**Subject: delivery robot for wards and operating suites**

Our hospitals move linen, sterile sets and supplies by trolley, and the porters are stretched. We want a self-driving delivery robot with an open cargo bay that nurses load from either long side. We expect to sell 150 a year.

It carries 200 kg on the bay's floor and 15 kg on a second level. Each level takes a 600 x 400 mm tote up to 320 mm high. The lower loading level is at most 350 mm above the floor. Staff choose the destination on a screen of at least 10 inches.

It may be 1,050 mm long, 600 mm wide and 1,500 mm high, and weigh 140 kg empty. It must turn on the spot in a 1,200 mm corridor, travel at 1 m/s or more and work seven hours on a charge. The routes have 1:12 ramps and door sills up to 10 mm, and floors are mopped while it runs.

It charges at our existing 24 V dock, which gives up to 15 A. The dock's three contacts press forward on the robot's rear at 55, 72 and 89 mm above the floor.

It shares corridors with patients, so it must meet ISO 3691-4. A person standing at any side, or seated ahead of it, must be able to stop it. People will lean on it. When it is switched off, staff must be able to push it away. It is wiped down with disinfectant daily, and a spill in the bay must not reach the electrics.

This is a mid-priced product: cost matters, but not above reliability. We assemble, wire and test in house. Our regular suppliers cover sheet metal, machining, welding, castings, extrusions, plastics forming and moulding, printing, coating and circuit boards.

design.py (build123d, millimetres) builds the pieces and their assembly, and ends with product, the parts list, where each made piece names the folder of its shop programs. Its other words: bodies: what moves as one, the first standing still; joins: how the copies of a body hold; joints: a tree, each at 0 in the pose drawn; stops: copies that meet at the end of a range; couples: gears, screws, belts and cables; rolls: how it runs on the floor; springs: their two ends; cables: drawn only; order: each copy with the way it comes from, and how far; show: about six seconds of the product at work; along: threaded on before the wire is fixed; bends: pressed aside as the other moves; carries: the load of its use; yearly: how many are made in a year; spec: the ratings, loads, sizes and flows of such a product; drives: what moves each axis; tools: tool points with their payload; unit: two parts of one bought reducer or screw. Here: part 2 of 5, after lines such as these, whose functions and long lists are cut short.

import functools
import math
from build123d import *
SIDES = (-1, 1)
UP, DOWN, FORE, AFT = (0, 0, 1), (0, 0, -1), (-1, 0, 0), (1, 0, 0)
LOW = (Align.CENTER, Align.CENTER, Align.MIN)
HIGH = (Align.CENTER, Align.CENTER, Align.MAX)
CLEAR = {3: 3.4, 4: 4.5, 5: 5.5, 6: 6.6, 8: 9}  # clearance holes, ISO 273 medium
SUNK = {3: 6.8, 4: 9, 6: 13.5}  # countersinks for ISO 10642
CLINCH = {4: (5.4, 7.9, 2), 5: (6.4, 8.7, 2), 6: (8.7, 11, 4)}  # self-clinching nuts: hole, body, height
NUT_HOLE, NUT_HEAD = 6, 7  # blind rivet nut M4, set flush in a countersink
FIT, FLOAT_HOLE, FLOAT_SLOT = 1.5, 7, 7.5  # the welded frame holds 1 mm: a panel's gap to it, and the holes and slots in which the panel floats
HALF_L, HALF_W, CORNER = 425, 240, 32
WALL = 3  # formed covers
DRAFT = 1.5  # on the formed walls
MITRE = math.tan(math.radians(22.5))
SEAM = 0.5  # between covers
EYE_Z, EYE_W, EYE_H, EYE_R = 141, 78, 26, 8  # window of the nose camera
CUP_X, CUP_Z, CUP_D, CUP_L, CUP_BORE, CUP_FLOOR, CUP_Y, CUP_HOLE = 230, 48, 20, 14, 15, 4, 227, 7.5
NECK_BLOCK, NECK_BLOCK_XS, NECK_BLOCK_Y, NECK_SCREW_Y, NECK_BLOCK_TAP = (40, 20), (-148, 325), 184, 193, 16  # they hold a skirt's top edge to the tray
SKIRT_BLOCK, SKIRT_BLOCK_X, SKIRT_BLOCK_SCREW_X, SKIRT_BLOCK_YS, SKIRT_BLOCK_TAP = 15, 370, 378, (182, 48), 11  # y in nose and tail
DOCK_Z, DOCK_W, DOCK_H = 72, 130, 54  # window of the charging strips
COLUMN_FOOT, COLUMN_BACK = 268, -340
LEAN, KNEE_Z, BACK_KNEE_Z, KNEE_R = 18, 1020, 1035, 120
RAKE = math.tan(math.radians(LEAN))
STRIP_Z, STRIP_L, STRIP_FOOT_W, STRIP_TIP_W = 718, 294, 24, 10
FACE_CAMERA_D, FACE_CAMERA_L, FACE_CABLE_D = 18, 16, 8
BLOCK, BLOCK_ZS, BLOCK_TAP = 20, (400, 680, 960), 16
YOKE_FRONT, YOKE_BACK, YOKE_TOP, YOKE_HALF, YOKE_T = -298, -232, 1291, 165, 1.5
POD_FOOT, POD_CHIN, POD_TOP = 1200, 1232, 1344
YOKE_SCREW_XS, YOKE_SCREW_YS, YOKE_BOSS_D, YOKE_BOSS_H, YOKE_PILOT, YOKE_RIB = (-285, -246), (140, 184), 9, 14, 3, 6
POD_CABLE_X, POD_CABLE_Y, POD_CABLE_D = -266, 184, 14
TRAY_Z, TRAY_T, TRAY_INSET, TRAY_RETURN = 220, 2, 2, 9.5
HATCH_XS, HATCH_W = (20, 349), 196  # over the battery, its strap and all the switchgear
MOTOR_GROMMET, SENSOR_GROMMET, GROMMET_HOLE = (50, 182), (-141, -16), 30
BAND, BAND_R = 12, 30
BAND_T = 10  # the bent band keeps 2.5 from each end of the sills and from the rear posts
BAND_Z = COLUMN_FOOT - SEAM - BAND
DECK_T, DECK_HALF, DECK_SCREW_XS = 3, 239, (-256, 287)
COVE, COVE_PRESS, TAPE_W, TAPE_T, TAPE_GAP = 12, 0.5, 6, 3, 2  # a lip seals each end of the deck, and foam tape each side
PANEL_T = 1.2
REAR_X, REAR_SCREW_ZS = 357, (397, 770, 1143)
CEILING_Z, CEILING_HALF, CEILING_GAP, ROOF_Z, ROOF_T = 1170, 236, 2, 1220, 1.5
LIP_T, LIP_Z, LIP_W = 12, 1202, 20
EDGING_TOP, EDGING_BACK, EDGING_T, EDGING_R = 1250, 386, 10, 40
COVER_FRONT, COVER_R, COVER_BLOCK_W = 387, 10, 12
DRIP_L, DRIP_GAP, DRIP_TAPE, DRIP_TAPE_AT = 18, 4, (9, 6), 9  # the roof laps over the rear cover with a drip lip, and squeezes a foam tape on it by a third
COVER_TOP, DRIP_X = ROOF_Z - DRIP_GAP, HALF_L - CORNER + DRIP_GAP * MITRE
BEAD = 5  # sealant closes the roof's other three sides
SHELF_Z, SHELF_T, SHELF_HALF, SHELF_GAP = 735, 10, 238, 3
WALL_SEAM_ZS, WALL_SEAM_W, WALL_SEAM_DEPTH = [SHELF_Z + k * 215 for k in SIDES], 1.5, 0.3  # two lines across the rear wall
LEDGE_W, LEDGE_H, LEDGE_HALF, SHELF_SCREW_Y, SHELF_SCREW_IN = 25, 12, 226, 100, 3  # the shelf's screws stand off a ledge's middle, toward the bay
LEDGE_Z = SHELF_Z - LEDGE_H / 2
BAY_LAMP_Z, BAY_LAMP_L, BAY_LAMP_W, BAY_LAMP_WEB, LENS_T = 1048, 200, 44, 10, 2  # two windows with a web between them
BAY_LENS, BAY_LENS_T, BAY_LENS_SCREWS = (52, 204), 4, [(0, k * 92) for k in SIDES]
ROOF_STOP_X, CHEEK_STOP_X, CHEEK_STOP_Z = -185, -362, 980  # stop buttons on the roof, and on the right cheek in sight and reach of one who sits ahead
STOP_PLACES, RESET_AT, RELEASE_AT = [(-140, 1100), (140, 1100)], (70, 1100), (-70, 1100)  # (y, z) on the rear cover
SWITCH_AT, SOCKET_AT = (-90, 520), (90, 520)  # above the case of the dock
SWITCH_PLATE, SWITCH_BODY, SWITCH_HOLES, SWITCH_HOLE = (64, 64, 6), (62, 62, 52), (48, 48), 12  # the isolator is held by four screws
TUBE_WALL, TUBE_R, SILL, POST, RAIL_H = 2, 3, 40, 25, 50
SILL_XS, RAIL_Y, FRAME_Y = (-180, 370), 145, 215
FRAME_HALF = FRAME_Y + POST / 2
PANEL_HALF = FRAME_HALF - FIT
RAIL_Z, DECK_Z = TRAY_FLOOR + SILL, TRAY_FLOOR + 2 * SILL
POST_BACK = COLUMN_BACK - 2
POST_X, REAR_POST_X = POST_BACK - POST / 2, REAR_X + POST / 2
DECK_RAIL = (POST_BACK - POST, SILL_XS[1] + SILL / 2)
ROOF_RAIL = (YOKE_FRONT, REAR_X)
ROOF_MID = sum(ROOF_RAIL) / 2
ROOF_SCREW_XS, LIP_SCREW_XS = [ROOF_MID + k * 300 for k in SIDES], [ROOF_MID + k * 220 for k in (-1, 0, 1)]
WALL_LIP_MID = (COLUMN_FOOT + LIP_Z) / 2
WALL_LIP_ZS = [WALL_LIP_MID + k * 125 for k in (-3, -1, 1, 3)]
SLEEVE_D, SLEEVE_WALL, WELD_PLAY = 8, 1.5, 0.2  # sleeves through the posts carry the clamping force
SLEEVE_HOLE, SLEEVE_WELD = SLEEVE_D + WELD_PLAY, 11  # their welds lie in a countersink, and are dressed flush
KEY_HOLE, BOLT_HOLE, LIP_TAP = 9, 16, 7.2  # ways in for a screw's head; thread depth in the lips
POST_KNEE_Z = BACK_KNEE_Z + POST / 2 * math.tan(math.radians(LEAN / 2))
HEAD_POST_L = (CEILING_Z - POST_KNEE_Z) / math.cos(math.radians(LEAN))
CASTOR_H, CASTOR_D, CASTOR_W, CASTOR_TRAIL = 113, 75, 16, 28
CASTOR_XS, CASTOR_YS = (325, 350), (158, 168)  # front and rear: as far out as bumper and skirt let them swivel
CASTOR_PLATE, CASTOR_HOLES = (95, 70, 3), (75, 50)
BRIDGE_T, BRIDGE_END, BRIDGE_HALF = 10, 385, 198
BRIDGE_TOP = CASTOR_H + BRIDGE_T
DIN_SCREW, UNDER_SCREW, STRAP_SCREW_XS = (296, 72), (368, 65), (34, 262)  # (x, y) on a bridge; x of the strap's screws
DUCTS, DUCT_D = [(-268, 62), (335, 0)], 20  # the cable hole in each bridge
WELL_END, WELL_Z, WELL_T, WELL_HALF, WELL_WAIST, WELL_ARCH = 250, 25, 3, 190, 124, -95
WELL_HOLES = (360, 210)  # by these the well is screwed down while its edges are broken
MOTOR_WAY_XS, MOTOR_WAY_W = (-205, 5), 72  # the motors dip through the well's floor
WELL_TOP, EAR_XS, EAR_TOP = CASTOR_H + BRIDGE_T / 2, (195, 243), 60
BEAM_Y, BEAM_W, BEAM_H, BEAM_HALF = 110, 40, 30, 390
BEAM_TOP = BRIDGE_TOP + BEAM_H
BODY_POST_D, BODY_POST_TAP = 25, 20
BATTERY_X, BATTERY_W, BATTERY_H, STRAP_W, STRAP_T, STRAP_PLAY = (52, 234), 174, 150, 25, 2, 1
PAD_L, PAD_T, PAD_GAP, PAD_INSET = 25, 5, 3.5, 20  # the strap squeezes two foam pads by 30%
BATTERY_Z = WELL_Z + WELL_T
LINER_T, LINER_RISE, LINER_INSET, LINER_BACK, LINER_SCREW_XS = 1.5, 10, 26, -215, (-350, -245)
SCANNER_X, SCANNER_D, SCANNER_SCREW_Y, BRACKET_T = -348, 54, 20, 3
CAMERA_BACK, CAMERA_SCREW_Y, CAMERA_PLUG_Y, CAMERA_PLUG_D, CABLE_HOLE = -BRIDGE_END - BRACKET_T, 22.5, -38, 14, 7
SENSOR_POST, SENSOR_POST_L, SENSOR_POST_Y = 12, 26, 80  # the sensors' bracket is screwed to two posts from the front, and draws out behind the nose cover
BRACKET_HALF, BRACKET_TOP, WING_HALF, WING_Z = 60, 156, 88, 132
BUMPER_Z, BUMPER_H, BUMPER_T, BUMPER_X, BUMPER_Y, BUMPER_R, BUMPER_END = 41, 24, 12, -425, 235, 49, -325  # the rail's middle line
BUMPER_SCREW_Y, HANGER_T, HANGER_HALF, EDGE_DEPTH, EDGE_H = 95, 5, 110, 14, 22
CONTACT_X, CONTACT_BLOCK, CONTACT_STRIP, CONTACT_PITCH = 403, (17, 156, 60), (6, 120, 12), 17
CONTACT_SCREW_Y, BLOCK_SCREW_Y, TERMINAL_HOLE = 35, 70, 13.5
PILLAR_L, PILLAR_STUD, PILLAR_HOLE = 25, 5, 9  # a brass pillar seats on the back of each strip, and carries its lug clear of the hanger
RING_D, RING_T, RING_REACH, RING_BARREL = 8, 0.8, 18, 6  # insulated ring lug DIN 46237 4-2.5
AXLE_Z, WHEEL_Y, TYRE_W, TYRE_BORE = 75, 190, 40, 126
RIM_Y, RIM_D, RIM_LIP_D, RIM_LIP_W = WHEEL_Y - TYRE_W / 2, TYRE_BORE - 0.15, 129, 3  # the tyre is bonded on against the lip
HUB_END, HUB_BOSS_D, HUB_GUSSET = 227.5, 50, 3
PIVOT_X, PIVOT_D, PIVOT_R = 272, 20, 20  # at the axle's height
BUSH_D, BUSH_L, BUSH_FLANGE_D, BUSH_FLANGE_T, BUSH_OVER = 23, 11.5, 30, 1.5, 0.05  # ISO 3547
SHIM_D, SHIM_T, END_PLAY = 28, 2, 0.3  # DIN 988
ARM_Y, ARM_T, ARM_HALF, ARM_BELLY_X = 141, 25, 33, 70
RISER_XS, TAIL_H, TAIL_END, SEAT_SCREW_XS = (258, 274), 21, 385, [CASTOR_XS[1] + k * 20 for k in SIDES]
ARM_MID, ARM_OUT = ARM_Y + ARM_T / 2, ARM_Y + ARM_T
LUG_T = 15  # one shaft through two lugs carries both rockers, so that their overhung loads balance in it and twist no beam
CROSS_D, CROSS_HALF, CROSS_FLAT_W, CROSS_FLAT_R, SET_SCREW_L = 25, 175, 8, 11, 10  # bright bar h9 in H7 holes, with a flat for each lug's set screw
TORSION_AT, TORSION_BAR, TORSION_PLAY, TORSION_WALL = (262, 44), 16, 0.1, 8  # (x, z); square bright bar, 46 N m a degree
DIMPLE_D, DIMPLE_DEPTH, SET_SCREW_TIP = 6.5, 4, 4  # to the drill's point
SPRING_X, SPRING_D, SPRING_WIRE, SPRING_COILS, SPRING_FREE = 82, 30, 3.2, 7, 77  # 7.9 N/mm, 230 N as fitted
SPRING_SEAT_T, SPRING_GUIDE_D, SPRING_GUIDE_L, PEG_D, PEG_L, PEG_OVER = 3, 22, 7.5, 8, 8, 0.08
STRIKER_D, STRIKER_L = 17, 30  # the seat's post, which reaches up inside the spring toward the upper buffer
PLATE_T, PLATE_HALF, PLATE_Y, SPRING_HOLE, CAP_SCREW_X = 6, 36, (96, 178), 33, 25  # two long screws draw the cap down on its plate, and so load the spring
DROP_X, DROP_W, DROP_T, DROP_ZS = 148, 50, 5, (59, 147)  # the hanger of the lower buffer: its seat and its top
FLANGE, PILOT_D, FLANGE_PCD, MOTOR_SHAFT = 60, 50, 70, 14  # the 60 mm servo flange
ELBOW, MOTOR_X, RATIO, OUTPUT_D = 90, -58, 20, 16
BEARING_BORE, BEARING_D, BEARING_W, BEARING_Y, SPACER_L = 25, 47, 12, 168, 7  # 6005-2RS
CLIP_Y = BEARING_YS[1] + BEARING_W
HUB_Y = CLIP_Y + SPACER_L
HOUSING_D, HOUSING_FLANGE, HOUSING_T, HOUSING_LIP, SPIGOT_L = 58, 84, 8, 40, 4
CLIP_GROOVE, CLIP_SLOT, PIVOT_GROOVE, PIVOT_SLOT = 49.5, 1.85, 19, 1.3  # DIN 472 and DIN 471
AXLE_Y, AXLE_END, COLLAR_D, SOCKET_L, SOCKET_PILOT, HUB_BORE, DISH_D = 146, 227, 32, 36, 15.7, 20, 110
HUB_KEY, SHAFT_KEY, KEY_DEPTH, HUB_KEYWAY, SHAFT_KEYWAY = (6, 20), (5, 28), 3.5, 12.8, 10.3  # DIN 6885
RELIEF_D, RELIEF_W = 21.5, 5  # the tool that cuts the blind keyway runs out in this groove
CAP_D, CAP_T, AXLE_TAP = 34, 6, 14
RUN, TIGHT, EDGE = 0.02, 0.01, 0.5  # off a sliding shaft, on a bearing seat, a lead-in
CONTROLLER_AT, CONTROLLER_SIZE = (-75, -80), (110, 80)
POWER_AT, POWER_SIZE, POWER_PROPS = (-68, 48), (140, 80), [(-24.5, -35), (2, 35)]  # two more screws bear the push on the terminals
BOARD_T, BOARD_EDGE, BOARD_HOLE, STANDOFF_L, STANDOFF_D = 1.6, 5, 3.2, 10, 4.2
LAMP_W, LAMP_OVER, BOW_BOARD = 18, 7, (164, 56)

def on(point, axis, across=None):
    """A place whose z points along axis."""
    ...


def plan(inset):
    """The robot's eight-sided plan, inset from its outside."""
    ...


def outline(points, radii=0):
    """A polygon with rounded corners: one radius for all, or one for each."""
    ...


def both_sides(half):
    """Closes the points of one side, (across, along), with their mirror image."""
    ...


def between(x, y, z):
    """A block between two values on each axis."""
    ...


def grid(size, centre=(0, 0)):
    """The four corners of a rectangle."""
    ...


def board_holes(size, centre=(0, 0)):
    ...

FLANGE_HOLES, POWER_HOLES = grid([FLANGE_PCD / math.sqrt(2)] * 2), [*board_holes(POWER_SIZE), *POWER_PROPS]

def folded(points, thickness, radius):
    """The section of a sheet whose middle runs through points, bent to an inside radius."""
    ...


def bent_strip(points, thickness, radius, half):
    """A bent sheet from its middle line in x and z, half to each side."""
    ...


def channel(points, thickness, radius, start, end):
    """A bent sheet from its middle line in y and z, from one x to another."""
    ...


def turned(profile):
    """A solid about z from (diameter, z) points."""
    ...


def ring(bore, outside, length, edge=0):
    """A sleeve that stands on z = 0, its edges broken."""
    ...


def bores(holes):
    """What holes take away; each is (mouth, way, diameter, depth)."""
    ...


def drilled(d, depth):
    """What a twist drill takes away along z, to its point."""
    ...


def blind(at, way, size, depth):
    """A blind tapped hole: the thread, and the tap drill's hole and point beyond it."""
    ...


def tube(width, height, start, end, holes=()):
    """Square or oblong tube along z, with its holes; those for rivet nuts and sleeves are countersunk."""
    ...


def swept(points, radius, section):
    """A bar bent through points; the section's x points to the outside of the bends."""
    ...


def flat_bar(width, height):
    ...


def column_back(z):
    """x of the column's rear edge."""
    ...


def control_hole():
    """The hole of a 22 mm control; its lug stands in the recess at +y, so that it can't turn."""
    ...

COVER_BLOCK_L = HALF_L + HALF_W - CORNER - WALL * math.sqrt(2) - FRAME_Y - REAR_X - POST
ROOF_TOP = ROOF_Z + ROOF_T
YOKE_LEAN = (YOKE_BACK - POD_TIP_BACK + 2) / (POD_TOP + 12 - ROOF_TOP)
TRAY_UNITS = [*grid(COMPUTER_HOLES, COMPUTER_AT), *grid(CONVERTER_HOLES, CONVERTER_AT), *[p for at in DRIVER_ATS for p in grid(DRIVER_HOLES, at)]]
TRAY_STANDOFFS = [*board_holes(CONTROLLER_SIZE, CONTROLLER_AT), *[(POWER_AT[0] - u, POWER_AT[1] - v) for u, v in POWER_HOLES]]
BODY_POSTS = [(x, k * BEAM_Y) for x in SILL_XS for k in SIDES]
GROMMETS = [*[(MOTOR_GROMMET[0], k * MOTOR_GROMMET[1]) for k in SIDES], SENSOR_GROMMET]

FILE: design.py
NECK_SCREWS = [(x, k * NECK_SCREW_Y) for k in SIDES for x in NECK_BLOCK_XS]


def make_tray():
    t, corners = TRAY_T, plan(TRAY_INSET + 2 * TRAY_T)
    top = BAND_Z - TRAY_Z
    with BuildPart() as tray:
        with BuildSketch(Plane.XY.offset(TRAY_Z)):
            Polygon(*corners, align=None)
            with Locations((sum(HATCH_XS) / 2, 0)):
                RectangleRounded(HATCH_XS[1] - HATCH_XS[0], HATCH_W, 12, mode=Mode.SUBTRACT)
            for places, d in ((BODY_POSTS, CLEAR[8]), (TRAY_UNITS, CLINCH[4][0]), (TRAY_STANDOFFS, STANDOFF_D), (GROMMETS, GROMMET_HOLE), (NECK_SCREWS, CLEAR[4])):
                with Locations(places):
                    Circle(d / 2, mode=Mode.SUBTRACT)
        extrude(amount=t)
        for a, b in zip(corners, corners[1:] + corners[:1]):
            a, b = Vector(*a, TRAY_Z), Vector(*b, TRAY_Z)
            way, length = (b - a).normalized(), (b - a).length
            wall = [(-1, t / 2), (1.5 * t, t / 2), (1.5 * t, top)]
            if length > 2 * CORNER and way.Y < 0.5:  # the sides and the front turn in under the band
                wall[2:] = [(1.5 * t, top - t / 2), (2 * t - TRAY_RETURN, top - t / 2)]
            with BuildSketch(Plane((a + b) / 2, x_dir=way.cross(Vector(UP)), z_dir=-way)):
                add(folded(wall, t, t))
            extrude(amount=length / 2 - 0.5, both=True)
            with BuildSketch(Plane((a + b) / 2, x_dir=way.cross(Vector(UP)), z_dir=-way)):  # the walls close up at the corners
                with Locations((1.5 * t, top / 2)):
                    Rectangle(t, top - 4 * t - 1)
            extrude(amount=length / 2 + t * MITRE - 0.15, both=True)
    return tray.part


BAND_PATH = [(x, y, BAND_Z + BAND / 2) for x, y in [(EDGING_BACK, HALF_W - BAND_T / 2), *plan(BAND_T / 2)[2:6], (EDGING_BACK, BAND_T / 2 - HALF_W)]]
EDGING_PATH = [(x, 0, z) for x, z in ((YOKE_BACK + SEAM, EDGING_TOP - EDGING_T / 2), (EDGING_BACK - EDGING_T / 2, EDGING_TOP - EDGING_T / 2), (EDGING_BACK - EDGING_T / 2, COLUMN_FOOT))]


def make_band():
    return swept(BAND_PATH, BAND_R - BAND_T / 2, flat_bar(BAND_T, BAND))


def make_edging():
    return swept(EDGING_PATH, EDGING_R - EDGING_T / 2, flat_bar(EDGING_T, LIP_T))


BAY_BACK = REAR_X - PANEL_T
DECK_XS, DECK_R = (COLUMN_BACK + FIT, BAY_BACK - FIT), DECK_T + 1
DECK_SCREWS = [(x, k * RAIL_Y) for x in DECK_SCREW_XS for k in SIDES]
ROOF_SCREWS = [(x, k * FRAME_Y) for x in ROOF_SCREW_XS for k in SIDES]
YOKE_SCREWS = [(x, k * y) for y in YOKE_SCREW_YS for k in SIDES for x in YOKE_SCREW_XS]


def make_deck():
    y, z, foot = DECK_HALF - DECK_T / 2, DECK_Z + DECK_T / 2, BAND_Z + BAND + TAPE_GAP
    with BuildPart() as deck:
        add(channel([(-y, foot), (-y, z), (y, z), (y, foot)], DECK_T, DECK_R, *DECK_XS))
        with Locations([(x, y, DECK_Z + DECK_T) for x, y in DECK_SCREWS]):
            CounterSinkHole(CLEAR[4] / 2, SUNK[4] / 2, DECK_T, 90)
    return deck.part


def make_deck_seal():
    """A cove that is stuck on the deck's end, its lip pressed against the wall at x = 0; spills run off at the sides."""
    with BuildPart() as seal:
        with BuildSketch(Plane.XZ):
            add(outline([(2, 0), (COVE, 0), (COVE, 1), (3.5, 3), (1, COVE), (-COVE_PRESS, COVE), (-COVE_PRESS, 7)], [0, 0, 0, 7, 0, 0, 0]))
        extrude(amount=DECK_HALF - DECK_T - DECK_R, both=True)
    return seal.part


def make_band_seal():
    with BuildPart() as tape:
        Box(DECK_XS[1] - DECK_XS[0], TAPE_W, TAPE_T, align=LOW)
    return tape.part


def make_front_wall():
    x, top = POST_BACK + PANEL_T / 2, CEILING_Z - 2
    knee = BACK_KNEE_Z - PANEL_T / 2 * math.tan(math.radians(LEAN / 2))
    with BuildPart() as wall:
        add(bent_strip([(x, DECK_Z + FIT), (x, knee), (x + (top - knee) * RAKE, top)], PANEL_T, PANEL_T, HALF_W - WALL - FIT))
        with BuildSketch(Plane.YZ.offset(POST_BACK)):
            with Locations([(k * RAIL_Y, z) for k in SIDES for z in (*BLOCK_ZS, LEDGE_Z)]):
                SlotOverall(FLOAT_SLOT, CLEAR[4])
        extrude(amount=PANEL_T, mode=Mode.SUBTRACT)
    return wall.part


def rear_wall_blank():
    foot, top, window = DECK_Z + FIT, CEILING_Z - FIT, (BAY_LAMP_W - BAY_LAMP_WEB) / 2
    with BuildPart() as wall:
        with BuildSketch(Plane.YZ.offset(BAY_BACK)):
            with Locations((0, (foot + top) / 2)):
                Rectangle(2 * PANEL_HALF, top - foot)
            with Locations([(k * FRAME_Y, z) for k in SIDES for z in (*REAR_SCREW_ZS, LEDGE_Z)]):
                SlotOverall(FLOAT_SLOT, CLEAR[4], mode=Mode.SUBTRACT)
            with Locations([(k * (BAY_LAMP_W - window) / 2, BAY_LAMP_Z) for k in SIDES]):
                RectangleRounded(window, BAY_LAMP_L, 5, mode=Mode.SUBTRACT)
            with Locations([(u, BAY_LAMP_Z + v) for u, v in BAY_LENS_SCREWS]):
                Circle(CLEAR[3] / 2, mode=Mode.SUBTRACT)
        extrude(amount=PANEL_T)
    return wall.part


def make_rear_wall():
    with BuildPart() as wall:
        add(rear_wall_blank())
        with BuildSketch(Plane.YZ.offset(BAY_BACK)):
            with Locations([(0, z) for z in WALL_SEAM_ZS]):
                Rectangle(2 * FRAME_HALF, WALL_SEAM_W)
        extrude(amount=WALL_SEAM_DEPTH, mode=Mode.SUBTRACT)
    return wall.part


def make_ceiling():
    y, z, top = CEILING_HALF - PANEL_T / 2, CEILING_Z - PANEL_T / 2, LIP_Z - SEAM
    with BuildPart() as ceiling:
        add(channel([(-y, top), (-y, z), (y, z), (y, top)], PANEL_T, PANEL_T, column_back(CEILING_Z), BAY_BACK - CEILING_GAP))
        add(bores([((x, y, CEILING_Z), DOWN, FLOAT_HOLE, PANEL_T) for x, y in ROOF_SCREWS]), mode=Mode.SUBTRACT)
    return ceiling.part


DRIP = on((DRIP_X, 0, ROOF_Z), (1, 0, 1), (1, 0, -1))  # under the roof's lip, x down its slope


def make_roof():
    z, tip, hole = ROOF_Z + ROOF_T / 2, (DRIP * Pos(DRIP_L, 0, ROOF_T / 2)).position, control_hole()
    with BuildPart() as roof:
        add(bent_strip([(YOKE_FRONT, z), (DRIP_X + ROOF_T / 2 * MITRE, z), (tip.X, tip.Z)], ROOF_T, ROOF_T, PANEL_HALF))
        with BuildSketch(Plane.XY.offset(ROOF_Z)):
            for places, d in ((ROOF_SCREWS, FLOAT_HOLE), (YOKE_SCREWS, CLEAR[4]), ([(POD_CABLE_X, k * POD_CABLE_Y) for k in SIDES], POD_CABLE_D)):
                with Locations(places):
                    Circle(d / 2)
            with Locations((ROOF_STOP_X, 0)):
                add(hole)
        extrude(amount=ROOF_T, mode=Mode.SUBTRACT)
    return roof.part


def make_roof_seal():
    with BuildPart() as tape:
        Box(DRIP_TAPE[0], 2 * PANEL_HALF, DRIP_TAPE[1], align=HIGH)
    return tape.part


def make_roof_bead():
    """A fillet of sealant along the yoke and both lips; it runs on to the drip lip, so that spills leave the roof only there."""
    with BuildPart() as bead:
        with BuildSketch(Plane.YZ.offset(YOKE_BACK)):
            Polygon((FRAME_HALF - BEAD, ROOF_TOP), (PANEL_HALF, ROOF_TOP), (PANEL_HALF, ROOF_Z), (FRAME_HALF, ROOF_Z), (FRAME_HALF, ROOF_TOP + BEAD), align=None)
            mirror(about=Plane.YZ)
        extrude(amount=DRIP_X - ROOF_T - YOKE_BACK)
        with BuildSketch(Plane.XZ):
            Polygon((YOKE_BACK, ROOF_TOP), (YOKE_BACK + BEAD, ROOF_TOP), (YOKE_BACK - BEAD * YOKE_LEAN, ROOF_TOP + BEAD), align=None)
        extrude(amount=FRAME_HALF, both=True)
    return bead.part


LIP_SCREW_Z = (LIP_Z + ROOF_Z) / 2 - 2


def roof_lip(side):
    """The raised lip along one side of the roof, about its inner face."""
    top, back = EDGING_TOP - EDGING_T, EDGING_BACK - EDGING_T
    with BuildPart() as lip:
        with BuildSketch(Plane.XZ):
            add(outline([(YOKE_BACK + SEAM, LIP_Z), (back, LIP_Z), (back, top), (YOKE_BACK + SEAM, top)], [0, 0, EDGING_R - EDGING_T, 0]))
        extrude(amount=LIP_T, dir=(0, side, 0))
        add([blind((x, 0, LIP_SCREW_Z), (0, side, 0), 4, LIP_TAP) for x in LIP_SCREW_XS], mode=Mode.SUBTRACT)
    return lip.part


def make_left_lip():
    return roof_lip(-1)


def make_right_lip():
    return roof_lip(1)


WALL_LIP_X, WALL_LIP_L = EDGING_BACK - EDGING_T - LIP_W / 2, LIP_Z - COLUMN_FOOT
WALL_LIP_HOLES = [(REAR_POST_X - WALL_LIP_X, -LIP_T / 2, z - WALL_LIP_MID) for z in WALL_LIP_ZS]


def make_wall_lip():
    with BuildPart() as lip:
        Box(LIP_W, LIP_T, WALL_LIP_L - SEAM)
        add([blind(at, (0, 1, 0), 4, LIP_TAP) for at in WALL_LIP_HOLES], mode=Mode.SUBTRACT)
    return lip.part


LEDGE_XS = (POST_BACK + PANEL_T + LEDGE_W / 2, BAY_BACK - LEDGE_W / 2)
SHELF_SCREWS = [(x - i * SHELF_SCREW_IN, k * SHELF_SCREW_Y) for i, x in zip(SIDES, LEDGE_XS) for k in SIDES]


def make_shelf():
    front, back = COLUMN_BACK + SHELF_GAP, BAY_BACK - SHELF_GAP
    with BuildPart() as shelf:
        with BuildSketch():
            with Locations(((front + back) / 2, 0)):
                RectangleRounded(back - front, 2 * SHELF_HALF, 4)
            with Locations(SHELF_SCREWS):
                Circle(4 / 2, mode=Mode.SUBTRACT)
        extrude(amount=SHELF_T)
    return shelf.part


def ledge_holes(end, y):
    """The holes of the front (-1) or rear (1) ledge, whose posts stand at y."""
    return [*[((-LEDGE_W / 2, k * y, 0), AFT, CLEAR[4], LEDGE_W) for k in SIDES],
            *[((-end * SHELF_SCREW_IN, k * SHELF_SCREW_Y, LEDGE_H / 2), DOWN, FLOAT_HOLE, LEDGE_H) for k in SIDES]]


def shelf_ledge(end, y):
    with BuildPart() as ledge:
        Box(LEDGE_W, 2 * LEDGE_HALF, LEDGE_H)
        add(bores(ledge_holes(end, y)), mode=Mode.SUBTRACT)
    return ledge.part


def make_front_ledge():
    return shelf_ledge(-1, RAIL_Y)


def make_rear_ledge():
    return shelf_ledge(1, FRAME_Y)


CONTROLS = [*STOP_PLACES, RESET_AT, RELEASE_AT, SOCKET_AT]


@functools.cache
def cover_body(depth):
    """The rear cover as a solid, depth under its outside, running on past its trim lines."""
    front, crease, foot = COVER_FRONT - 50, HALF_L - CORNER - depth * MITRE, BAND_Z - 60
    with BuildPart() as body:
        with BuildSketch(Plane.YZ.offset(crease)) as waist:
            with Locations((0, (foot + COVER_TOP) / 2)):
                Rectangle(2 * (HALF_W - depth), COVER_TOP - foot - 2 * depth)
        extrude(waist.sketch, amount=HALF_L - depth - crease, taper=45)
        extrude(waist.sketch, amount=crease - front, dir=FORE, taper=-DRAFT)
        fillet(body.edges().filter_by(lambda e: e.center().X > front + 1), COVER_R - depth)
    return body.part


def make_rear_cover():
    hole = control_hole()
    with BuildPart() as cover:
        add(cover_body(0))
        add(cover_body(WALL), mode=Mode.SUBTRACT)
        add(between((COVER_FRONT, 500), (-300, 300), (BAND_Z + SEAM, POD_TOP)), mode=Mode.INTERSECT)
        with BuildSketch(Plane.YZ.offset(HALF_L)):
            with Locations(CONTROLS):
                add(hole)
            with Locations(SWITCH_AT):
                Circle(SWITCH_HOLE / 2)
            with Locations(grid(SWITCH_HOLES, SWITCH_AT)):
                Circle(CLEAR[4] / 2)
        extrude(amount=-WALL, mode=Mode.SUBTRACT)
    return cover.part


def make_cover_block():
    half = COVER_BLOCK_W / 2
    with BuildPart() as block:
        with BuildSketch(Plane.XZ):
            Polygon((-half, 0), (half, 0), (half, COVER_BLOCK_L - half), (-half, COVER_BLOCK_L + half), align=None)
        extrude(amount=BLOCK / 2, both=True)
        add(blind((0, 0, 0), UP, 4, BLOCK_TAP), mode=Mode.SUBTRACT)
    return block.part


# ======== Upper frame: each tube lies along its own z, and lists its holes as (mouth, way, diameter, depth)
def through(width, x_or_y, across, z, d):
    """A hole through both walls of a tube, along its x or its y."""
    return ((-width / 2, across, z), (1, 0, 0), d, width) if x_or_y == "x" else ((across, -width / 2, z), (0, 1, 0), d, width)


def one_wall(width, way, across, z, d):
    """A hole through the wall that faces along way."""
    mouth = Vector(way) * width / 2 + Vector(abs(way[1]), abs(way[0]), 0) * across + Vector(0, 0, z)
    return (tuple(mouth), tuple(-v for v in way), d, TUBE_WALL + 1)


X, NX, Y, NY = (1, 0, 0), (-1, 0, 0), (0, 1, 0), (0, -1, 0)
# Tubes that lie level have their y upward.
SILL_TUBE = (SILL, SILL, -FRAME_HALF, FRAME_HALF, [one_wall(SILL, way, 0, k * BEAM_Y, d) for way, d in ((Y, BOLT_HOLE), (NY, CLEAR[8])) for k in SIDES])
DECK_RAIL_TUBE = (SILL, SILL, *DECK_RAIL, [one_wall(SILL, Y, 0, x, NUT_HOLE) for x in DECK_SCREW_XS])
CROSS_RAIL_TUBE = (POST, RAIL_H, -FRAME_HALF, FRAME_HALF, [through(POST, "x", 0, k * POD_CABLE_Y, POD_CABLE_D) for k in SIDES])
ROOF_RAIL_TUBE = (POST, RAIL_H, ROOF_RAIL[0] - ROOF_MID, ROOF_RAIL[1] - ROOF_MID, [
    *[one_wall(RAIL_H, way, 0, x - ROOF_MID, NUT_HOLE) for way in (Y, NY) for x in ROOF_SCREW_XS],
    *[one_wall(POST, way, LIP_SCREW_Z - CEILING_Z - RAIL_H / 2, x - ROOF_MID, d) for way, d in ((X, CLEAR[4]), (NX, KEY_HOLE)) for x in LIP_SCREW_XS]])
REAR_POST_TUBE = (POST, POST, RAIL_Z, CEILING_Z, [
    *[one_wall(POST, way, 0, z, SLEEVE_HOLE) for way in (X, NX) for z in REAR_SCREW_ZS], *[one_wall(POST, way, 0, LEDGE_Z, NUT_HOLE) for way in (X, NX)],
    *[one_wall(POST, way, 0, z, d) for way, d in ((Y, CLEAR[4]), (NY, KEY_HOLE)) for z in WALL_LIP_ZS]])
FRONT_POST_TUBE = (POST, POST, DECK_Z, POST_KNEE_Z, [*[one_wall(POST, way, 0, z, SLEEVE_HOLE) for way in (X, NX) for z in BLOCK_ZS], one_wall(POST, X, 0, LEDGE_Z, NUT_HOLE)])

BEAM_TUBE = (BEAM_W, BEAM_H, -BEAM_HALF, BEAM_HALF, [one_wall(BEAM_H, Y, 0, x, NUT_HOLE) for x in LINER_SCREW_XS])


def mitre(z, angle):
    """A saw cut through z that rises with x by angle."""
    return Plane((0, 0, z), z_dir=(-math.sin(math.radians(angle)), 0, math.cos(math.radians(angle))))


def make_sill():
    return tube(*SILL_TUBE)


def make_deck_rail():
    return tube(*DECK_RAIL_TUBE)


def make_cross_rail():
    return tube(*CROSS_RAIL_TUBE)


def make_roof_rail():
    return tube(*ROOF_RAIL_TUBE)


def make_rear_post():
    return tube(*REAR_POST_TUBE)


def make_front_post():
    width, height, start, end, holes = FRONT_POST_TUBE
    with BuildPart() as post:
        add(tube(width, height, start, end + POST, holes))
        split(bisect_by=mitre(end, -LEAN / 2), keep=Keep.BOTTOM)
    return post.part


def make_head_post():
    with BuildPart() as post:
        add(tube(POST, POST, -POST, HEAD_POST_L + POST))
        split(bisect_by=mitre(0, LEAN / 2), keep=Keep.TOP)
        split(bisect_by=mitre(HEAD_POST_L, LEAN), keep=Keep.BOTTOM)
    return post.part


def make_post_sleeve():
    return ring(SLEEVE_D - 2 * SLEEVE_WALL, SLEEVE_D, POST)


# ======== Chassis
def make_load_beam():
    return tube(*BEAM_TUBE)


def pairs(*holes):
    """Holes on both sides of the middle, from ((x, y), size)."""
    return [((x, k * y), size) for (x, y), size in holes for k in SIDES]


# Both bridges are drawn at +x; the front one is fitted turned about.
FRONT_THREADS = pairs(*[(p, 8) for p in grid(CASTOR_HOLES, (CASTOR_XS[0], CASTOR_YS[0]))], (UNDER_SCREW, 6))
REAR_THREADS = [*pairs((DIN_SCREW, 5), (UNDER_SCREW, 6)), ((STRAP_SCREW_XS[1], 0), 5)]
BRIDGE_HOLES = [[(SKIRT_BLOCK_SCREW_X, k * y) for k in SIDES] for y in SKIRT_BLOCK_YS]


def bridge(half, threads, holes, duct):
    with BuildPart() as plate:
        with BuildSketch():
            add(outline([(WELL_END, -half), (BRIDGE_END, -half), (BRIDGE_END, half), (WELL_END, half)], [2, 12, 12, 2]))
            for place, size in [*threads, (duct, DUCT_D)]:
                with Locations(place):
                    Circle(size / 2, mode=Mode.SUBTRACT)
            with Locations(holes):
                Circle(CLEAR[4] / 2, mode=Mode.SUBTRACT)
        extrude(amount=BRIDGE_T)
    return plate.part


def make_castor_bridge():
    """It carries the two front castors, the bumper and the sensors."""
    return bridge(BRIDGE_HALF, FRONT_THREADS, BRIDGE_HOLES[0], (-DUCTS[0][0], -DUCTS[0][1]))


def make_rear_bridge():
    """It ties the beams together, and carries the rockers' shaft, the switchgear and the charging strips."""
    return bridge(WELL_WAIST, REAR_THREADS, BRIDGE_HOLES[1], DUCTS[1])


def make_well():
    t, x, z = WELL_T, WELL_END - WELL_T / 2, WELL_Z + WELL_T / 2
    with BuildPart() as well:
        add(bent_strip([(-x, WELL_TOP), (-x, z), (x, z), (x, WELL_TOP)], t, t, WELL_HALF))
        with BuildSketch():  # room for the wheels and swing arms
            with Locations([(WELL_ARCH, k * (WELL_WAIST + 60)) for k in SIDES]):
                RectangleRounded(2 * WELL_END, 120, 15, align=(Align.MIN, Align.CENTER))
        extrude(amount=WELL_TOP, mode=Mode.SUBTRACT)
        with BuildSketch(Plane.XY.offset(WELL_Z)):
            with Locations([(sum(MOTOR_WAY_XS) / 2, k * (ARM_Y - ELBOW)) for k in SIDES]):
                RectangleRounded(MOTOR_WAY_XS[1] - MOTOR_WAY_XS[0], MOTOR_WAY_W, 8)
            with Locations((STRAP_SCREW_XS[0], 0)):
                Circle(CLINCH[5][0] / 2)
            with Locations(grid(WELL_HOLES)):
                Circle(CLEAR[5] / 2)
        extrude(amount=t, mode=Mode.SUBTRACT)
        y = CUP_Y - t / 2
        for k in SIDES:  # outriggers for the skirt
            add(channel([(-y, EAR_TOP), (-y, z), (y, z), (y, EAR_TOP)], t, t, *sorted(k * x for x in EAR_XS)))
        add(bores([((i * CUP_X, k * CUP_Y, CUP_Z), (0, -k, 0), CLINCH[6][0], t) for i in SIDES for k in SIDES]), mode=Mode.SUBTRACT)
    return well.part


BODY_POST_L = TRAY_Z - BEAM_TOP


def make_body_post():
    with BuildPart() as post:
        Cylinder(BODY_POST_D / 2, BODY_POST_L, align=LOW)
        chamfer(post.edges().group_by(Axis.Z)[-1], EDGE)
        add(blind((0, 0, BODY_POST_L), DOWN, 8, BODY_POST_TAP), mode=Mode.SUBTRACT)
    return post.part


def hanger(face, thickness, foot, half, holes, ways=()):
    """An angle that hangs under a bridge, with its outer face at x = face; holes are (y, z, diameter), and ways let the heads of other screws through."""
    x, z = face - thickness / 2, CASTOR_H - thickness / 2
    with BuildPart() as angle:
        add(bent_strip([(UNDER_SCREW[0] - 18, z), (x, z), (x, foot)], thickness, thickness, half))
        add(bores([((*p, CASTOR_H), DOWN, d, thickness) for p, d in [*pairs((UNDER_SCREW, CLEAR[6])), *[(p, KEY_HOLE) for p in ways]]]), mode=Mode.SUBTRACT)
        add(bores([((face, y, z), FORE, d, thickness) for y, z, d in holes]), mode=Mode.SUBTRACT)
    return angle.part


def make_bumper_hanger():
    holes = [(-BUMPER_SCREW_Y, BUMPER_Z, CLEAR[6]), (0, BUMPER_Z, CABLE_HOLE), (BUMPER_SCREW_Y, BUMPER_Z, CLEAR[6])]
    return hanger(-BUMPER_X - BUMPER_T / 2, HANGER_T, BUMPER_Z - BUMPER_H / 2, HANGER_HALF, holes)


CONTACT_RISES = [k * CONTACT_PITCH for k in (-1, 0, 1)]
CONTACT_SCREWS = [(k * CONTACT_SCREW_Y, v) for v in CONTACT_RISES for k in SIDES]
PILLARS = [(0, v) for v in CONTACT_RISES]


def make_contact_hanger():
    holes = [*[(y, DOCK_Z + v, TERMINAL_HOLE) for y, v in CONTACT_SCREWS + PILLARS], *[(k * BLOCK_SCREW_Y, DOCK_Z, CLEAR[5]) for k in SIDES]]
    return hanger(CONTACT_X, BRACKET_T, DOCK_Z - CONTACT_BLOCK[2] / 2, CONTACT_BLOCK[1] / 2 + 2, holes, BRIDGE_HOLES[1])


def make_contact_block():
    thick, length, width = CONTACT_BLOCK
    with BuildPart() as block:
        Box(length, width, thick, align=LOW)
        with BuildSketch(Plane.XY.offset(thick)):
            with Locations([(0, v) for v in CONTACT_RISES]):
                SlotOverall(CONTACT_STRIP[1] + 0.6, CONTACT_STRIP[2] + 0.6)
        extrude(amount=-CONTACT_STRIP[0], mode=Mode.SUBTRACT)
        with Locations([(u, v, thick) for u, v in CONTACT_SCREWS]):
            Hole(CLEAR[4] / 2)
        with Locations([(u, v, thick) for u, v in PILLARS]):
            Hole(PILLAR_HOLE / 2)
        with Locations([(k * BLOCK_SCREW_Y, 0, thick) for k in SIDES]):
            Hole(5 / 2)
    return block.part


def make_contact_strip():
    with BuildPart() as strip:
        with BuildSketch():
            SlotOverall(*CONTACT_STRIP[1:])
            with Locations([(k * CONTACT_SCREW_Y, 0) for k in (-1, 0, 1)]):
                Circle(4 / 2, mode=Mode.SUBTRACT)
        extrude(amount=CONTACT_STRIP[0])
    return strip.part


def make_battery_strap():
    h = STRAP_T / 2
    x0, x1, top = BATTERY_X[0] - STRAP_PLAY - h, BATTERY_X[1] + STRAP_PLAY + h, BATTERY_Z + BATTERY_H + PAD_GAP + h
    points = [(STRAP_SCREW_XS[0] - 10, BATTERY_Z + h), (x0, BATTERY_Z + h), (x0, top), (x1, top), (x1, BRIDGE_TOP + h), (STRAP_SCREW_XS[1] + 10, BRIDGE_TOP + h)]
    with BuildPart() as strap:
        add(bent_strip(points, STRAP_T, STRAP_T, STRAP_W / 2))
        add(bores([((x, 0, z), UP, CLEAR[5], STRAP_T) for x, z in zip(STRAP_SCREW_XS, (BATTERY_Z, BRIDGE_TOP))]), mode=Mode.SUBTRACT)
    return strap.part


def make_sensor_bracket():
    t = BRACKET_T
    x, z = CAMERA_BACK + t / 2, BRIDGE_TOP + t / 2
    with BuildPart() as bracket:
        add(bent_strip([(x, BRACKET_TOP), (x, z), (SCANNER_X + 36, z)], t, t, BRACKET_HALF))
        with BuildSketch(Plane.YZ.offset(CAMERA_BACK)):
            with Locations((0, (WING_Z + BRACKET_TOP) / 2)):
                RectangleRounded(2 * WING_HALF, BRACKET_TOP - WING_Z, 3)
            with Locations([(k * SENSOR_POST_Y, EYE_Z) for k in SIDES]):
                Circle(CLEAR[5] / 2, mode=Mode.SUBTRACT)
        extrude(amount=t)
        add(bores([((CAMERA_BACK, k * CAMERA_SCREW_Y, EYE_Z), AFT, CLEAR[3], t) for k in SIDES]), mode=Mode.SUBTRACT)
        add(bores([((CAMERA_BACK, CAMERA_PLUG_Y, EYE_Z), AFT, CAMERA_PLUG_D, t)]), mode=Mode.SUBTRACT)
        with Locations([on((SCANNER_X, k * SCANNER_SCREW_Y, BRIDGE_TOP), DOWN) for k in SIDES]):
            CounterSinkHole(CLEAR[3] / 2, SUNK[3] / 2, t, 90)
    return bracket.part


SENSOR_POST_THREAD = ((-SENSOR_POST / 2, 0, EYE_Z - BRIDGE_TOP), AFT, 5, SENSOR_POST)


def make_sensor_post():
    with BuildPart() as post:
        Box(SENSOR_POST, SENSOR_POST, SENSOR_POST_L, align=LOW)
        add(bores([SENSOR_POST_THREAD]), mode=Mode.SUBTRACT)
    return post.part


# ======== Drive module
LUG_RISE, LUG_THREAD = CASTOR_H - AXLE_Z, ((PIVOT_R, 0, 0), FORE, 6, PIVOT_R - CROSS_FLAT_R)


def make_pivot_lug():
    """It hangs under the rear bridge, and is drawn about the shaft."""
    with BuildPart() as lug:
        add(between((-PIVOT_R, PIVOT_R), (-LUG_T / 2, LUG_T / 2), (-PIVOT_R, LUG_RISE)))
        add(bores([((0, LUG_T / 2, 0), NY, CROSS_D, LUG_T)]), mode=Mode.SUBTRACT)
        add(bores([LUG_THREAD]), mode=Mode.SUBTRACT)
    return lug.part


SHIM_YS = (ARM_Y - BUSH_FLANGE_T - SHIM_T, ARM_OUT + BUSH_FLANGE_T)
PIVOT_CLIP_Y = SHIM_YS[1] + SHIM_T + END_PLAY
CROSS_END = [(CROSS_D, SHIM_YS[0]), (PIVOT_D - RUN, SHIM_YS[0]), (PIVOT_D - RUN, CROSS_HALF - 1), (PIVOT_D - 2, CROSS_HALF)]


def make_pivot_shaft():
    """Along z, with a journal for a rocker at each end."""
    with BuildPart() as shaft:
        add(turned([(0, 0), (CROSS_D, 0), *CROSS_END, (0, CROSS_HALF)]))
        with Locations((0, 0, PIVOT_CLIP_Y)):
            add(ring(PIVOT_GROOVE, CROSS_D, PIVOT_SLOT), mode=Mode.SUBTRACT)
        with Locations((CROSS_FLAT_R, 0, BEAM_Y)):
            Box(CROSS_D, CROSS_D, CROSS_FLAT_W, align=(Align.MIN, Align.CENTER, Align.CENTER), mode=Mode.SUBTRACT)
        mirror(about=Plane.XY)
    return shaft.part


DIMPLES = [(0, TORSION_BAR / 2, k * ARM_MID) for k in SIDES]


def make_torsion_bar():
    """Along z. Each end lies in a square hole of a rocker, whose set screw seats in its dimple."""
    with BuildPart() as bar:
        Box(TORSION_BAR, TORSION_BAR, 2 * ARM_OUT)
        with Locations([on(at, NY) for at in DIMPLES]):
            add(drilled(DIMPLE_D, DIMPLE_DEPTH), mode=Mode.SUBTRACT)
    return bar.part


ARM_TOP, PLATE_TOP = AXLE_Z + ARM_HALF, BEAM_TOP + PLATE_T
SPRING_Z = ARM_TOP + SPRING_SEAT_T
SPRING_FITTED, CAP_SCREWS = PLATE_TOP - SPRING_Z, [(k * CAP_SCREW_X, 0) for k in SIDES]


def make_traction_spring():
    return ring(SPRING_D - 2 * SPRING_WIRE, SPRING_D, SPRING_FITTED)


GUIDE_TOP, STRIKER_TOP = SPRING_SEAT_T + SPRING_GUIDE_L, SPRING_SEAT_T + STRIKER_L
PEG_PROFILE = [(PEG_D - 1, -PEG_L), (PEG_D + PEG_OVER, 1 - PEG_L), (PEG_D + PEG_OVER, 0), (SPRING_D, 0)]
GUIDE_PROFILE = [(SPRING_D, SPRING_SEAT_T), (SPRING_GUIDE_D, SPRING_SEAT_T), (SPRING_GUIDE_D, GUIDE_TOP), (STRIKER_D, GUIDE_TOP + SPRING_GUIDE_D - STRIKER_D),
                 (STRIKER_D, STRIKER_TOP - EDGE), (STRIKER_D - 2 * EDGE, STRIKER_TOP)]


def make_spring_seat():
    """Pressed into the arm's back, it guides the spring and meets the upper buffer."""
    return turned([(0, -PEG_L), *PEG_PROFILE, *GUIDE_PROFILE, (0, STRIKER_TOP)])


def make_spring_plate():
    """Welded on a beam; drawn about the spring, which drops in through it, with y outward."""
    back, tip = (y - ARM_MID for y in PLATE_Y)
    with BuildPart() as plate:
        with BuildSketch():
            add(outline(both_sides([(PLATE_HALF, back), (PLATE_HALF, tip)]), [3, 20, 20, 3]))
            Circle(SPRING_HOLE / 2, mode=Mode.SUBTRACT)
            with Locations(CAP_SCREWS):
                Circle(6 / 2, mode=Mode.SUBTRACT)
        extrude(amount=PLATE_T)
    return plate.part


def make_spring_cap():
    """It carries the upper buffer, which stands inside the spring."""
    with BuildPart() as cap:
        with BuildSketch():
            RectangleRounded(2 * PLATE_HALF, SPRING_HOLE + 7, 16)
            Circle(6 / 2, mode=Mode.SUBTRACT)
            with Locations(CAP_SCREWS):
                Circle(CLEAR[6] / 2, mode=Mode.SUBTRACT)
        extrude(amount=PLATE_T)
    return cap.part


DROP_THREAD = ((0, ARM_MID, DROP_ZS[0] - DROP_T), UP, 6, DROP_T)


def make_drop_hanger():
    """Welded to a beam's side, it reaches under the arm with the lower buffer."""
    y, z = BEAM_Y + (BEAM_W + DROP_T) / 2, DROP_ZS[0] - DROP_T / 2
    with BuildPart() as angle:
        add(channel([(y, DROP_ZS[1]), (y, z), (ARM_OUT, z)], DROP_T, DROP_T, -DROP_W / 2, DROP_W / 2))
        add(bores([DROP_THREAD]), mode=Mode.SUBTRACT)
    return angle.part


ARM_EYE, ARM_SQUARE, TAIL_TOP = (PIVOT_X, 0), (TORSION_AT[0], TORSION_AT[1] - AXLE_Z), BRIDGE_TOP + TAIL_H
TAIL_HOLES = [((x, TAIL_TOP - AXLE_Z, ARM_T / 2), NY, CLEAR[8], TAIL_H) for x in SEAT_SCREW_XS]
PEG_MOUTH, PEG_DEPTH = (SPRING_X, ARM_HALF, ARM_T / 2), PEG_L + 4  # to the drill's point
SQUARE_THREAD = ((ARM_SQUARE[0], ARM_SQUARE[1] - TORSION_BAR / 2 - TORSION_WALL, ARM_T / 2), Y, 6, TORSION_WALL)


def arm_outline():
    """The swing arm from the side, about the axle: gearbox seat, a raised belly that passes over the skirt's outrigger, the torsion bar's boss under the pivot eye, and the tail over the castor."""
    h, back, (u, v), boss = ARM_HALF, PIVOT_X + PIVOT_R, TORSION_AT, TORSION_BAR / 2 + TORSION_WALL
    under = [(-h, AXLE_Z - h, 6), (ARM_BELLY_X - h, AXLE_Z - h, 10), (ARM_BELLY_X, AXLE_Z, 20), (u - boss, AXLE_Z, 15),
             (u - boss, v - boss, 6), (u + boss, v - boss, 6), (u + boss, v + 6, 10), (back, AXLE_Z - 5, PIVOT_R), (back, BRIDGE_TOP, 9), (TAIL_END, BRIDGE_TOP, 2)]
    over = [(TAIL_END, TAIL_TOP, 4), (RISER_XS[1], TAIL_TOP, 10), (RISER_XS[0], ARM_TOP, 9), (-h, ARM_TOP, 6)]
    return outline([(x, z - AXLE_Z) for x, z, _ in under + over], [r for _, _, r in under + over])


def make_swing_arm():
    with BuildPart() as arm:
        with BuildSketch():
            add(arm_outline())
            Circle(PILOT_D / 2, mode=Mode.SUBTRACT)
            with Locations(ARM_EYE):
                Circle(BUSH_D / 2, mode=Mode.SUBTRACT)
            with Locations(ARM_SQUARE):
                Rectangle(TORSION_BAR + TORSION_PLAY, TORSION_BAR + TORSION_PLAY, mode=Mode.SUBTRACT)
        extrude(amount=ARM_T)
        chamfer(arm.edges().filter_by(GeomType.CIRCLE).filter_by(lambda e: e.is_closed), EDGE)
        with Locations([(x, y, ARM_T) for x, y in FLANGE_HOLES]):
            Hole(CLEAR[5] / 2)
        add(bores([*TAIL_HOLES, SQUARE_THREAD]), mode=Mode.SUBTRACT)
        with Locations(on(PEG_MOUTH, NY)):
            add(drilled(PEG_D, PEG_DEPTH), mode=Mode.SUBTRACT)
    return arm.part


SEAT_THREADS = [*grid(CASTOR_HOLES), *[(x - CASTOR_XS[1], ARM_MID - CASTOR_YS[1]) for x in SEAT_SCREW_XS]]


def make_castor_seat():
    """The plate under an arm's tail that its castor is screwed to."""
    with BuildPart() as seat:
        with BuildSketch():
            RectangleRounded(*CASTOR_PLATE[:2], 8)
            with Locations(SEAT_THREADS):
                Circle(8 / 2, mode=Mode.SUBTRACT)
        extrude(amount=BRIDGE_T)
    return seat.part


# The bearing housing and the axle have z = 0 on the arm's outer face.
HOUSING_L, HOUSING_FLOOR, HOUSING_CLIP = HUB_Y - 1 - ARM_OUT, BEARING_Y - ARM_OUT, CLIP_Y - ARM_OUT
SPIGOT_D = PILOT_D - RUN / 2  # the two spigots together have no more play than the gearbox's shaft has in the axle


def make_bearing_housing():
    profile = [(HOUSING_LIP, -SPIGOT_L), (SPIGOT_D - 1, -SPIGOT_L), (SPIGOT_D, EDGE - SPIGOT_L), (SPIGOT_D, 0), (HOUSING_FLANGE, 0), (HOUSING_FLANGE, HOUSING_T), (HOUSING_D, HOUSING_T),
               (HOUSING_D, HOUSING_L - EDGE), (HOUSING_D - 1, HOUSING_L), (BEARING_D + 1, HOUSING_L), (BEARING_D, HOUSING_L - EDGE), (BEARING_D, HOUSING_FLOOR), (HOUSING_LIP, HOUSING_FLOOR)]
    with BuildPart() as housing:
        add(turned(profile))
        with Locations((0, 0, HOUSING_CLIP)):
            Cylinder(CLIP_GROOVE / 2, CLIP_SLOT, align=LOW, mode=Mode.SUBTRACT)
        add(bores([((x, y, 0), UP, CLEAR[5], HOUSING_T) for x, y in FLANGE_HOLES]), mode=Mode.SUBTRACT)
    return housing.part


AXLE_START, AXLE_STEP, AXLE_TIP = AXLE_Y - ARM_OUT, HUB_Y - EDGE - ARM_OUT, AXLE_END - ARM_OUT
JOURNAL_D, SEAT_D = BEARING_BORE + TIGHT, HUB_BORE - RUN
AXLE_PROFILE = [(COLLAR_D, AXLE_START), (COLLAR_D, HOUSING_FLOOR), (JOURNAL_D, HOUSING_FLOOR), (JOURNAL_D, AXLE_STEP - EDGE), (JOURNAL_D - 1, AXLE_STEP), (SEAT_D, AXLE_STEP), (SEAT_D, AXLE_TIP - EDGE), (SEAT_D - 1, AXLE_TIP)]
HUB_KEY_Z, SHAFT_KEYWAY_L = AXLE_TIP - HUB_KEY[1] / 2 - EDGE, SHAFT_KEY[1] + 1


def make_axle():
    with BuildPart() as axle:
        floor = AXLE_START + SOCKET_L
        socket = [(0, floor + 1 + 0.3 * SOCKET_PILOT), (SOCKET_PILOT, floor + 1), (SOCKET_PILOT, floor), (OUTPUT_D, floor), (OUTPUT_D, AXLE_START + EDGE), (OUTPUT_D + 1, AXLE_START)]
        add(turned([*socket, *AXLE_PROFILE, (0, AXLE_TIP)]))
        add(between((0, SHAFT_KEYWAY), (-SHAFT_KEY[0] / 2, SHAFT_KEY[0] / 2), (AXLE_START, AXLE_START + SHAFT_KEYWAY_L)), mode=Mode.SUBTRACT)
        with Locations((0, 0, AXLE_START + SHAFT_KEYWAY_L)):
            Cylinder(RELIEF_D / 2, RELIEF_W, align=LOW, mode=Mode.SUBTRACT)
        with BuildSketch(Plane.YZ.offset(HUB_BORE / 2 - KEY_DEPTH)):  # the hub's keyway runs out at the tip
            with Locations((0, HUB_KEY_Z + 5)):
                SlotOverall(HUB_KEY[1] + 10, HUB_KEY[0], rotation=90)
        extrude(amount=KEY_DEPTH, mode=Mode.SUBTRACT)
        add(blind((0, 0, AXLE_TIP), DOWN, 6, AXLE_TAP), mode=Mode.SUBTRACT)
    return axle.part


INNER_SPACER, OUTER_SPACER = (BEARING_BORE + 0.1, COLLAR_D - 1, SPACER_L), (HOUSING_LIP + 1, BEARING_D - 0.1, SPACER_L)


def make_inner_spacer():
    return ring(*INNER_SPACER)


def make_outer_spacer():
    return ring(*OUTER_SPACER)


HUB_FLOOR, HUB_DISC, HUB_L = HUB_Y - RIM_Y, TYRE_W + RIM_LIP_W, HUB_END - RIM_Y


def make_wheel_hub():
    """The rim reaches back over the bearing housing, so that the tyre runs under the two bearings."""
    w = HUB_L
    rim = [(DISH_D, 0), (RIM_D - 2, 0), (RIM_D, 1), (RIM_D, TYRE_W), (RIM_LIP_D, TYRE_W), (RIM_LIP_D, HUB_DISC - EDGE), (RIM_LIP_D - 1, HUB_DISC)]
    boss = [(HUB_BOSS_D + 2 * HUB_GUSSET, HUB_DISC), (HUB_BOSS_D, HUB_DISC + HUB_GUSSET), (HUB_BOSS_D, w - 1), (HUB_BOSS_D - 2, w)]
    profile = [*rim, *boss, (HUB_BORE, w), (HUB_BORE, HUB_FLOOR + EDGE), (HUB_BORE + 1, HUB_FLOOR), (DISH_D, HUB_FLOOR)]
    with BuildPart() as hub:
        add(turned(profile))
        add(between((0, HUB_KEYWAY), (-HUB_KEY[0] / 2, HUB_KEY[0] / 2), (0, w)), mode=Mode.SUBTRACT)
    return hub.part


def make_axle_cap():
    sink = (SUNK[6] - CLEAR[6]) / 2
    return turned([(CLEAR[6], 0), (CAP_D, 0), (CAP_D, CAP_T - 1), (CAP_D - 2, CAP_T), (SUNK[6], CAP_T), (CLEAR[6], CAP_T - sink)])


# ======== Circuit boards, bare
STRIP_BOSSES, BAY_BOSSES = ([(0, k * (length / 2 + LAMP_OVER)) for k in SIDES] for length in (STRIP_L, BAY_LAMP_L))
BOW_BOSSES = [(k * (BOW_BOARD[0] / 2 - BOARD_EDGE), 0) for k in SIDES]
STRIP_BOARD, BAY_BOARD = ((LAMP_W, length + 2 * LAMP_OVER + 2 * BOARD_EDGE) for length in (STRIP_L, BAY_LAMP_L))
BOARD_R = 2


def board(size, holes, middle=0):
    with BuildPart() as bare:
        with BuildSketch():
            RectangleRounded(*size, BOARD_R)
            with Locations(holes):
                Circle(BOARD_HOLE / 2, mode=Mode.SUBTRACT)
            if middle:
                Circle(middle / 2, mode=Mode.SUBTRACT)
        extrude(amount=BOARD_T)
    return bare.part


def make_power_board():
    return board(POWER_SIZE, POWER_HOLES)


def make_controller_board():
    return board(CONTROLLER_SIZE, board_holes(CONTROLLER_SIZE))


def make_strip_board():
    return board(STRIP_BOARD, STRIP_BOSSES)


def make_bay_board():
    return board(BAY_BOARD, BAY_BOSSES)


def make_bow_board():
    return board(BOW_BOARD, BOW_BOSSES, FACE_CABLE_D)


# ======== Standard parts
HEADS = {"ISO4762": {4: (7, 4), 5: (8.5, 5), 6: (10, 6), 8: (13, 8)}, "ISO7380": {3: (5.7, 1.65), 4: (7.6, 2.2), 5: (9.5, 2.75), 6: (10.5, 3.3)},
         "ISO10642": {3: (6.72, 1.86), 4: (8.96, 2.48), 6: (13.44, 3.72)}, "ISO7045": {3: (5.6, 2.4)}, "TAPPING": {2.9: (5.5, 2.4), 3.9: (7.4, 3.2)}}


@functools.cache
def screw(name):
    """A screw by its standard and size: the head bears on z = 0 and the shank points to -z."""
    kind, size = name.split()
    d, length = (float(v) for v in size.lstrip("M").split("x"))
    head, high = HEADS[kind][d]
    tip = [(0, -length), (0.2 * d, -length), (d, 0.8 * d - length)] if kind == "TAPPING" else [(0, -length), (0.8 * d, -length), (d, 0.1 * d - length)]
    if kind == "ISO10642":
        rest, high = [(d, -high), (head, 0), (0, 0)], 0
    elif kind == "ISO4762":
        rest = [(d, 0), (head, 0), (head, 0.9 * high), (0.9 * head, high), (0, high)]
    else:
        rest = [(d, 0), (head, 0), (head, 0.2 * high), (0.8 * head, 0.7 * high), (0.55 * head, high), (0, high)]
    with BuildPart() as part:
        add(turned(tip + rest))
        with BuildSketch(Plane.XY.offset(high)):
            RegularPolygon(0.36 * d, 6)
        extrude(amount=-0.35 * d, mode=Mode.SUBTRACT)
    return part.part


def make_set_screw():
    """ISO 4026 M6: its top is z = 0 and its flat point lies at -z."""
    with BuildPart() as part:
        add(turned([(0, -SET_SCREW_L), (SET_SCREW_TIP, -SET_SCREW_L), (6, 1 - SET_SCREW_L), (6, -EDGE), (5, 0), (0, 0)]))
        with BuildSketch():
            RegularPolygon(1.5, 6, major_radius=False)
        extrude(amount=-3.5, mode=Mode.SUBTRACT)
    return part.part


def hexagon(flats, bore, height):
    with BuildPart() as nut:
        with BuildSketch():
            RegularPolygon(flats / 2, 6, major_radius=False)
            Circle(bore / 2, mode=Mode.SUBTRACT)
        extrude(amount=height)
    return nut.part


def clinch_nut(size):
    """Its body stands on z = 0, its shank lies in the sheet."""
    hole, body, height = CLINCH[size]
    return turned([(size, -0.9), (hole, -0.9), (hole, 0), (body, 0), (body, height), (size, height)])


def make_rivet_nut():
    """As set, its head flush with z = 0."""
    return turned([(4, -8), (NUT_HOLE - 0.8, -8), (NUT_HOLE, -7.6), (NUT_HOLE, -0.5), (NUT_HEAD, 0), (4.7, 0), (4.7, -3.5), (4, -3.5)])


def make_battery_pad():
    with BuildPart() as foam:
        Box(PAD_L, STRAP_W, PAD_T, align=LOW)
    return foam.part


def male_standoff(length, stud):
    """A hexagon pillar M4 that stands on z = 0, its stud below."""
    with BuildPart() as standoff:
        add(hexagon(7, 4, length))
        with Locations((0, 0, -stud)):
            Cylinder(4 / 2, stud + length - 8, align=LOW)
    return standoff.part


def make_contact_lug():
    with BuildPart() as lug:
        with BuildSketch():
            Circle(RING_D / 2)
            Rectangle(RING_D + 1, RING_D / 2, align=(Align.MIN, Align.CENTER))
            Circle(4.3 / 2, mode=Mode.SUBTRACT)
        extrude(amount=RING_T)
        with Locations(on((RING_REACH, 0, RING_BARREL / 3), X)):
            Cylinder(RING_BARREL / 2, RING_REACH - RING_D + 1, align=HIGH)
    return lug.part


def make_clinch_standoff():
    return ring(3, STANDOFF_D, STANDOFF_L)

def snap_bush(d, t):
    """A nylon bush for a hole of diameter d in a panel t thick; its flange lies on z = 0."""
    return turned([(d - 4, -t - 5), (d - 1.5, -t - 5), (d + 1, -t - 0.1), (d - 0.2, -t - 0.1), (d - 0.2, 0), (d + 4, 0), (d + 4, 1.5), (d - 3, 1.5), (d - 4, 1)])


def make_lead_sleeve():
    """Lines the hole of the safety edge's lead through hanger and rail."""
    length = HANGER_T + BUMPER_T - 1
    return turned([(4.6, -length), (CABLE_HOLE - 0.1, -length), (CABLE_HOLE - 0.1, 0), (11, 0), (11, 1.5), (4.6, 1.5)])


def make_inner_race():
    return ring(BEARING_BORE, 32, BEARING_W)


def make_outer_race():
    return ring(32.1, BEARING_D, BEARING_W)


def make_pivot_bush():
    end, d = BUSH_FLANGE_T - BUSH_L, BUSH_D + BUSH_OVER
    return turned([(PIVOT_D, end), (BUSH_D - 0.4, end), (d, end + 0.6), (d, 0), (BUSH_FLANGE_D, 0), (BUSH_FLANGE_D, BUSH_FLANGE_T), (PIVOT_D, BUSH_FLANGE_T)])


# Circlips: DIN 471 on the pivot shaft, DIN 472 behind the wheel bearings
SHAFT_CLIP_T = 1.2  # ring thickness
SHAFT_CLIP_LUG = 4  # height of the lugs, across the ring
SHAFT_CLIP_B = 2.6  # ring's width opposite the gap
SHAFT_CLIP_HOLE = 2  # plier holes
SHAFT_CLIP_WIDE = 4  # width of a lug, along the ring
SHAFT_CLIP_GAP = 3.6  # gap between the lugs, fitted
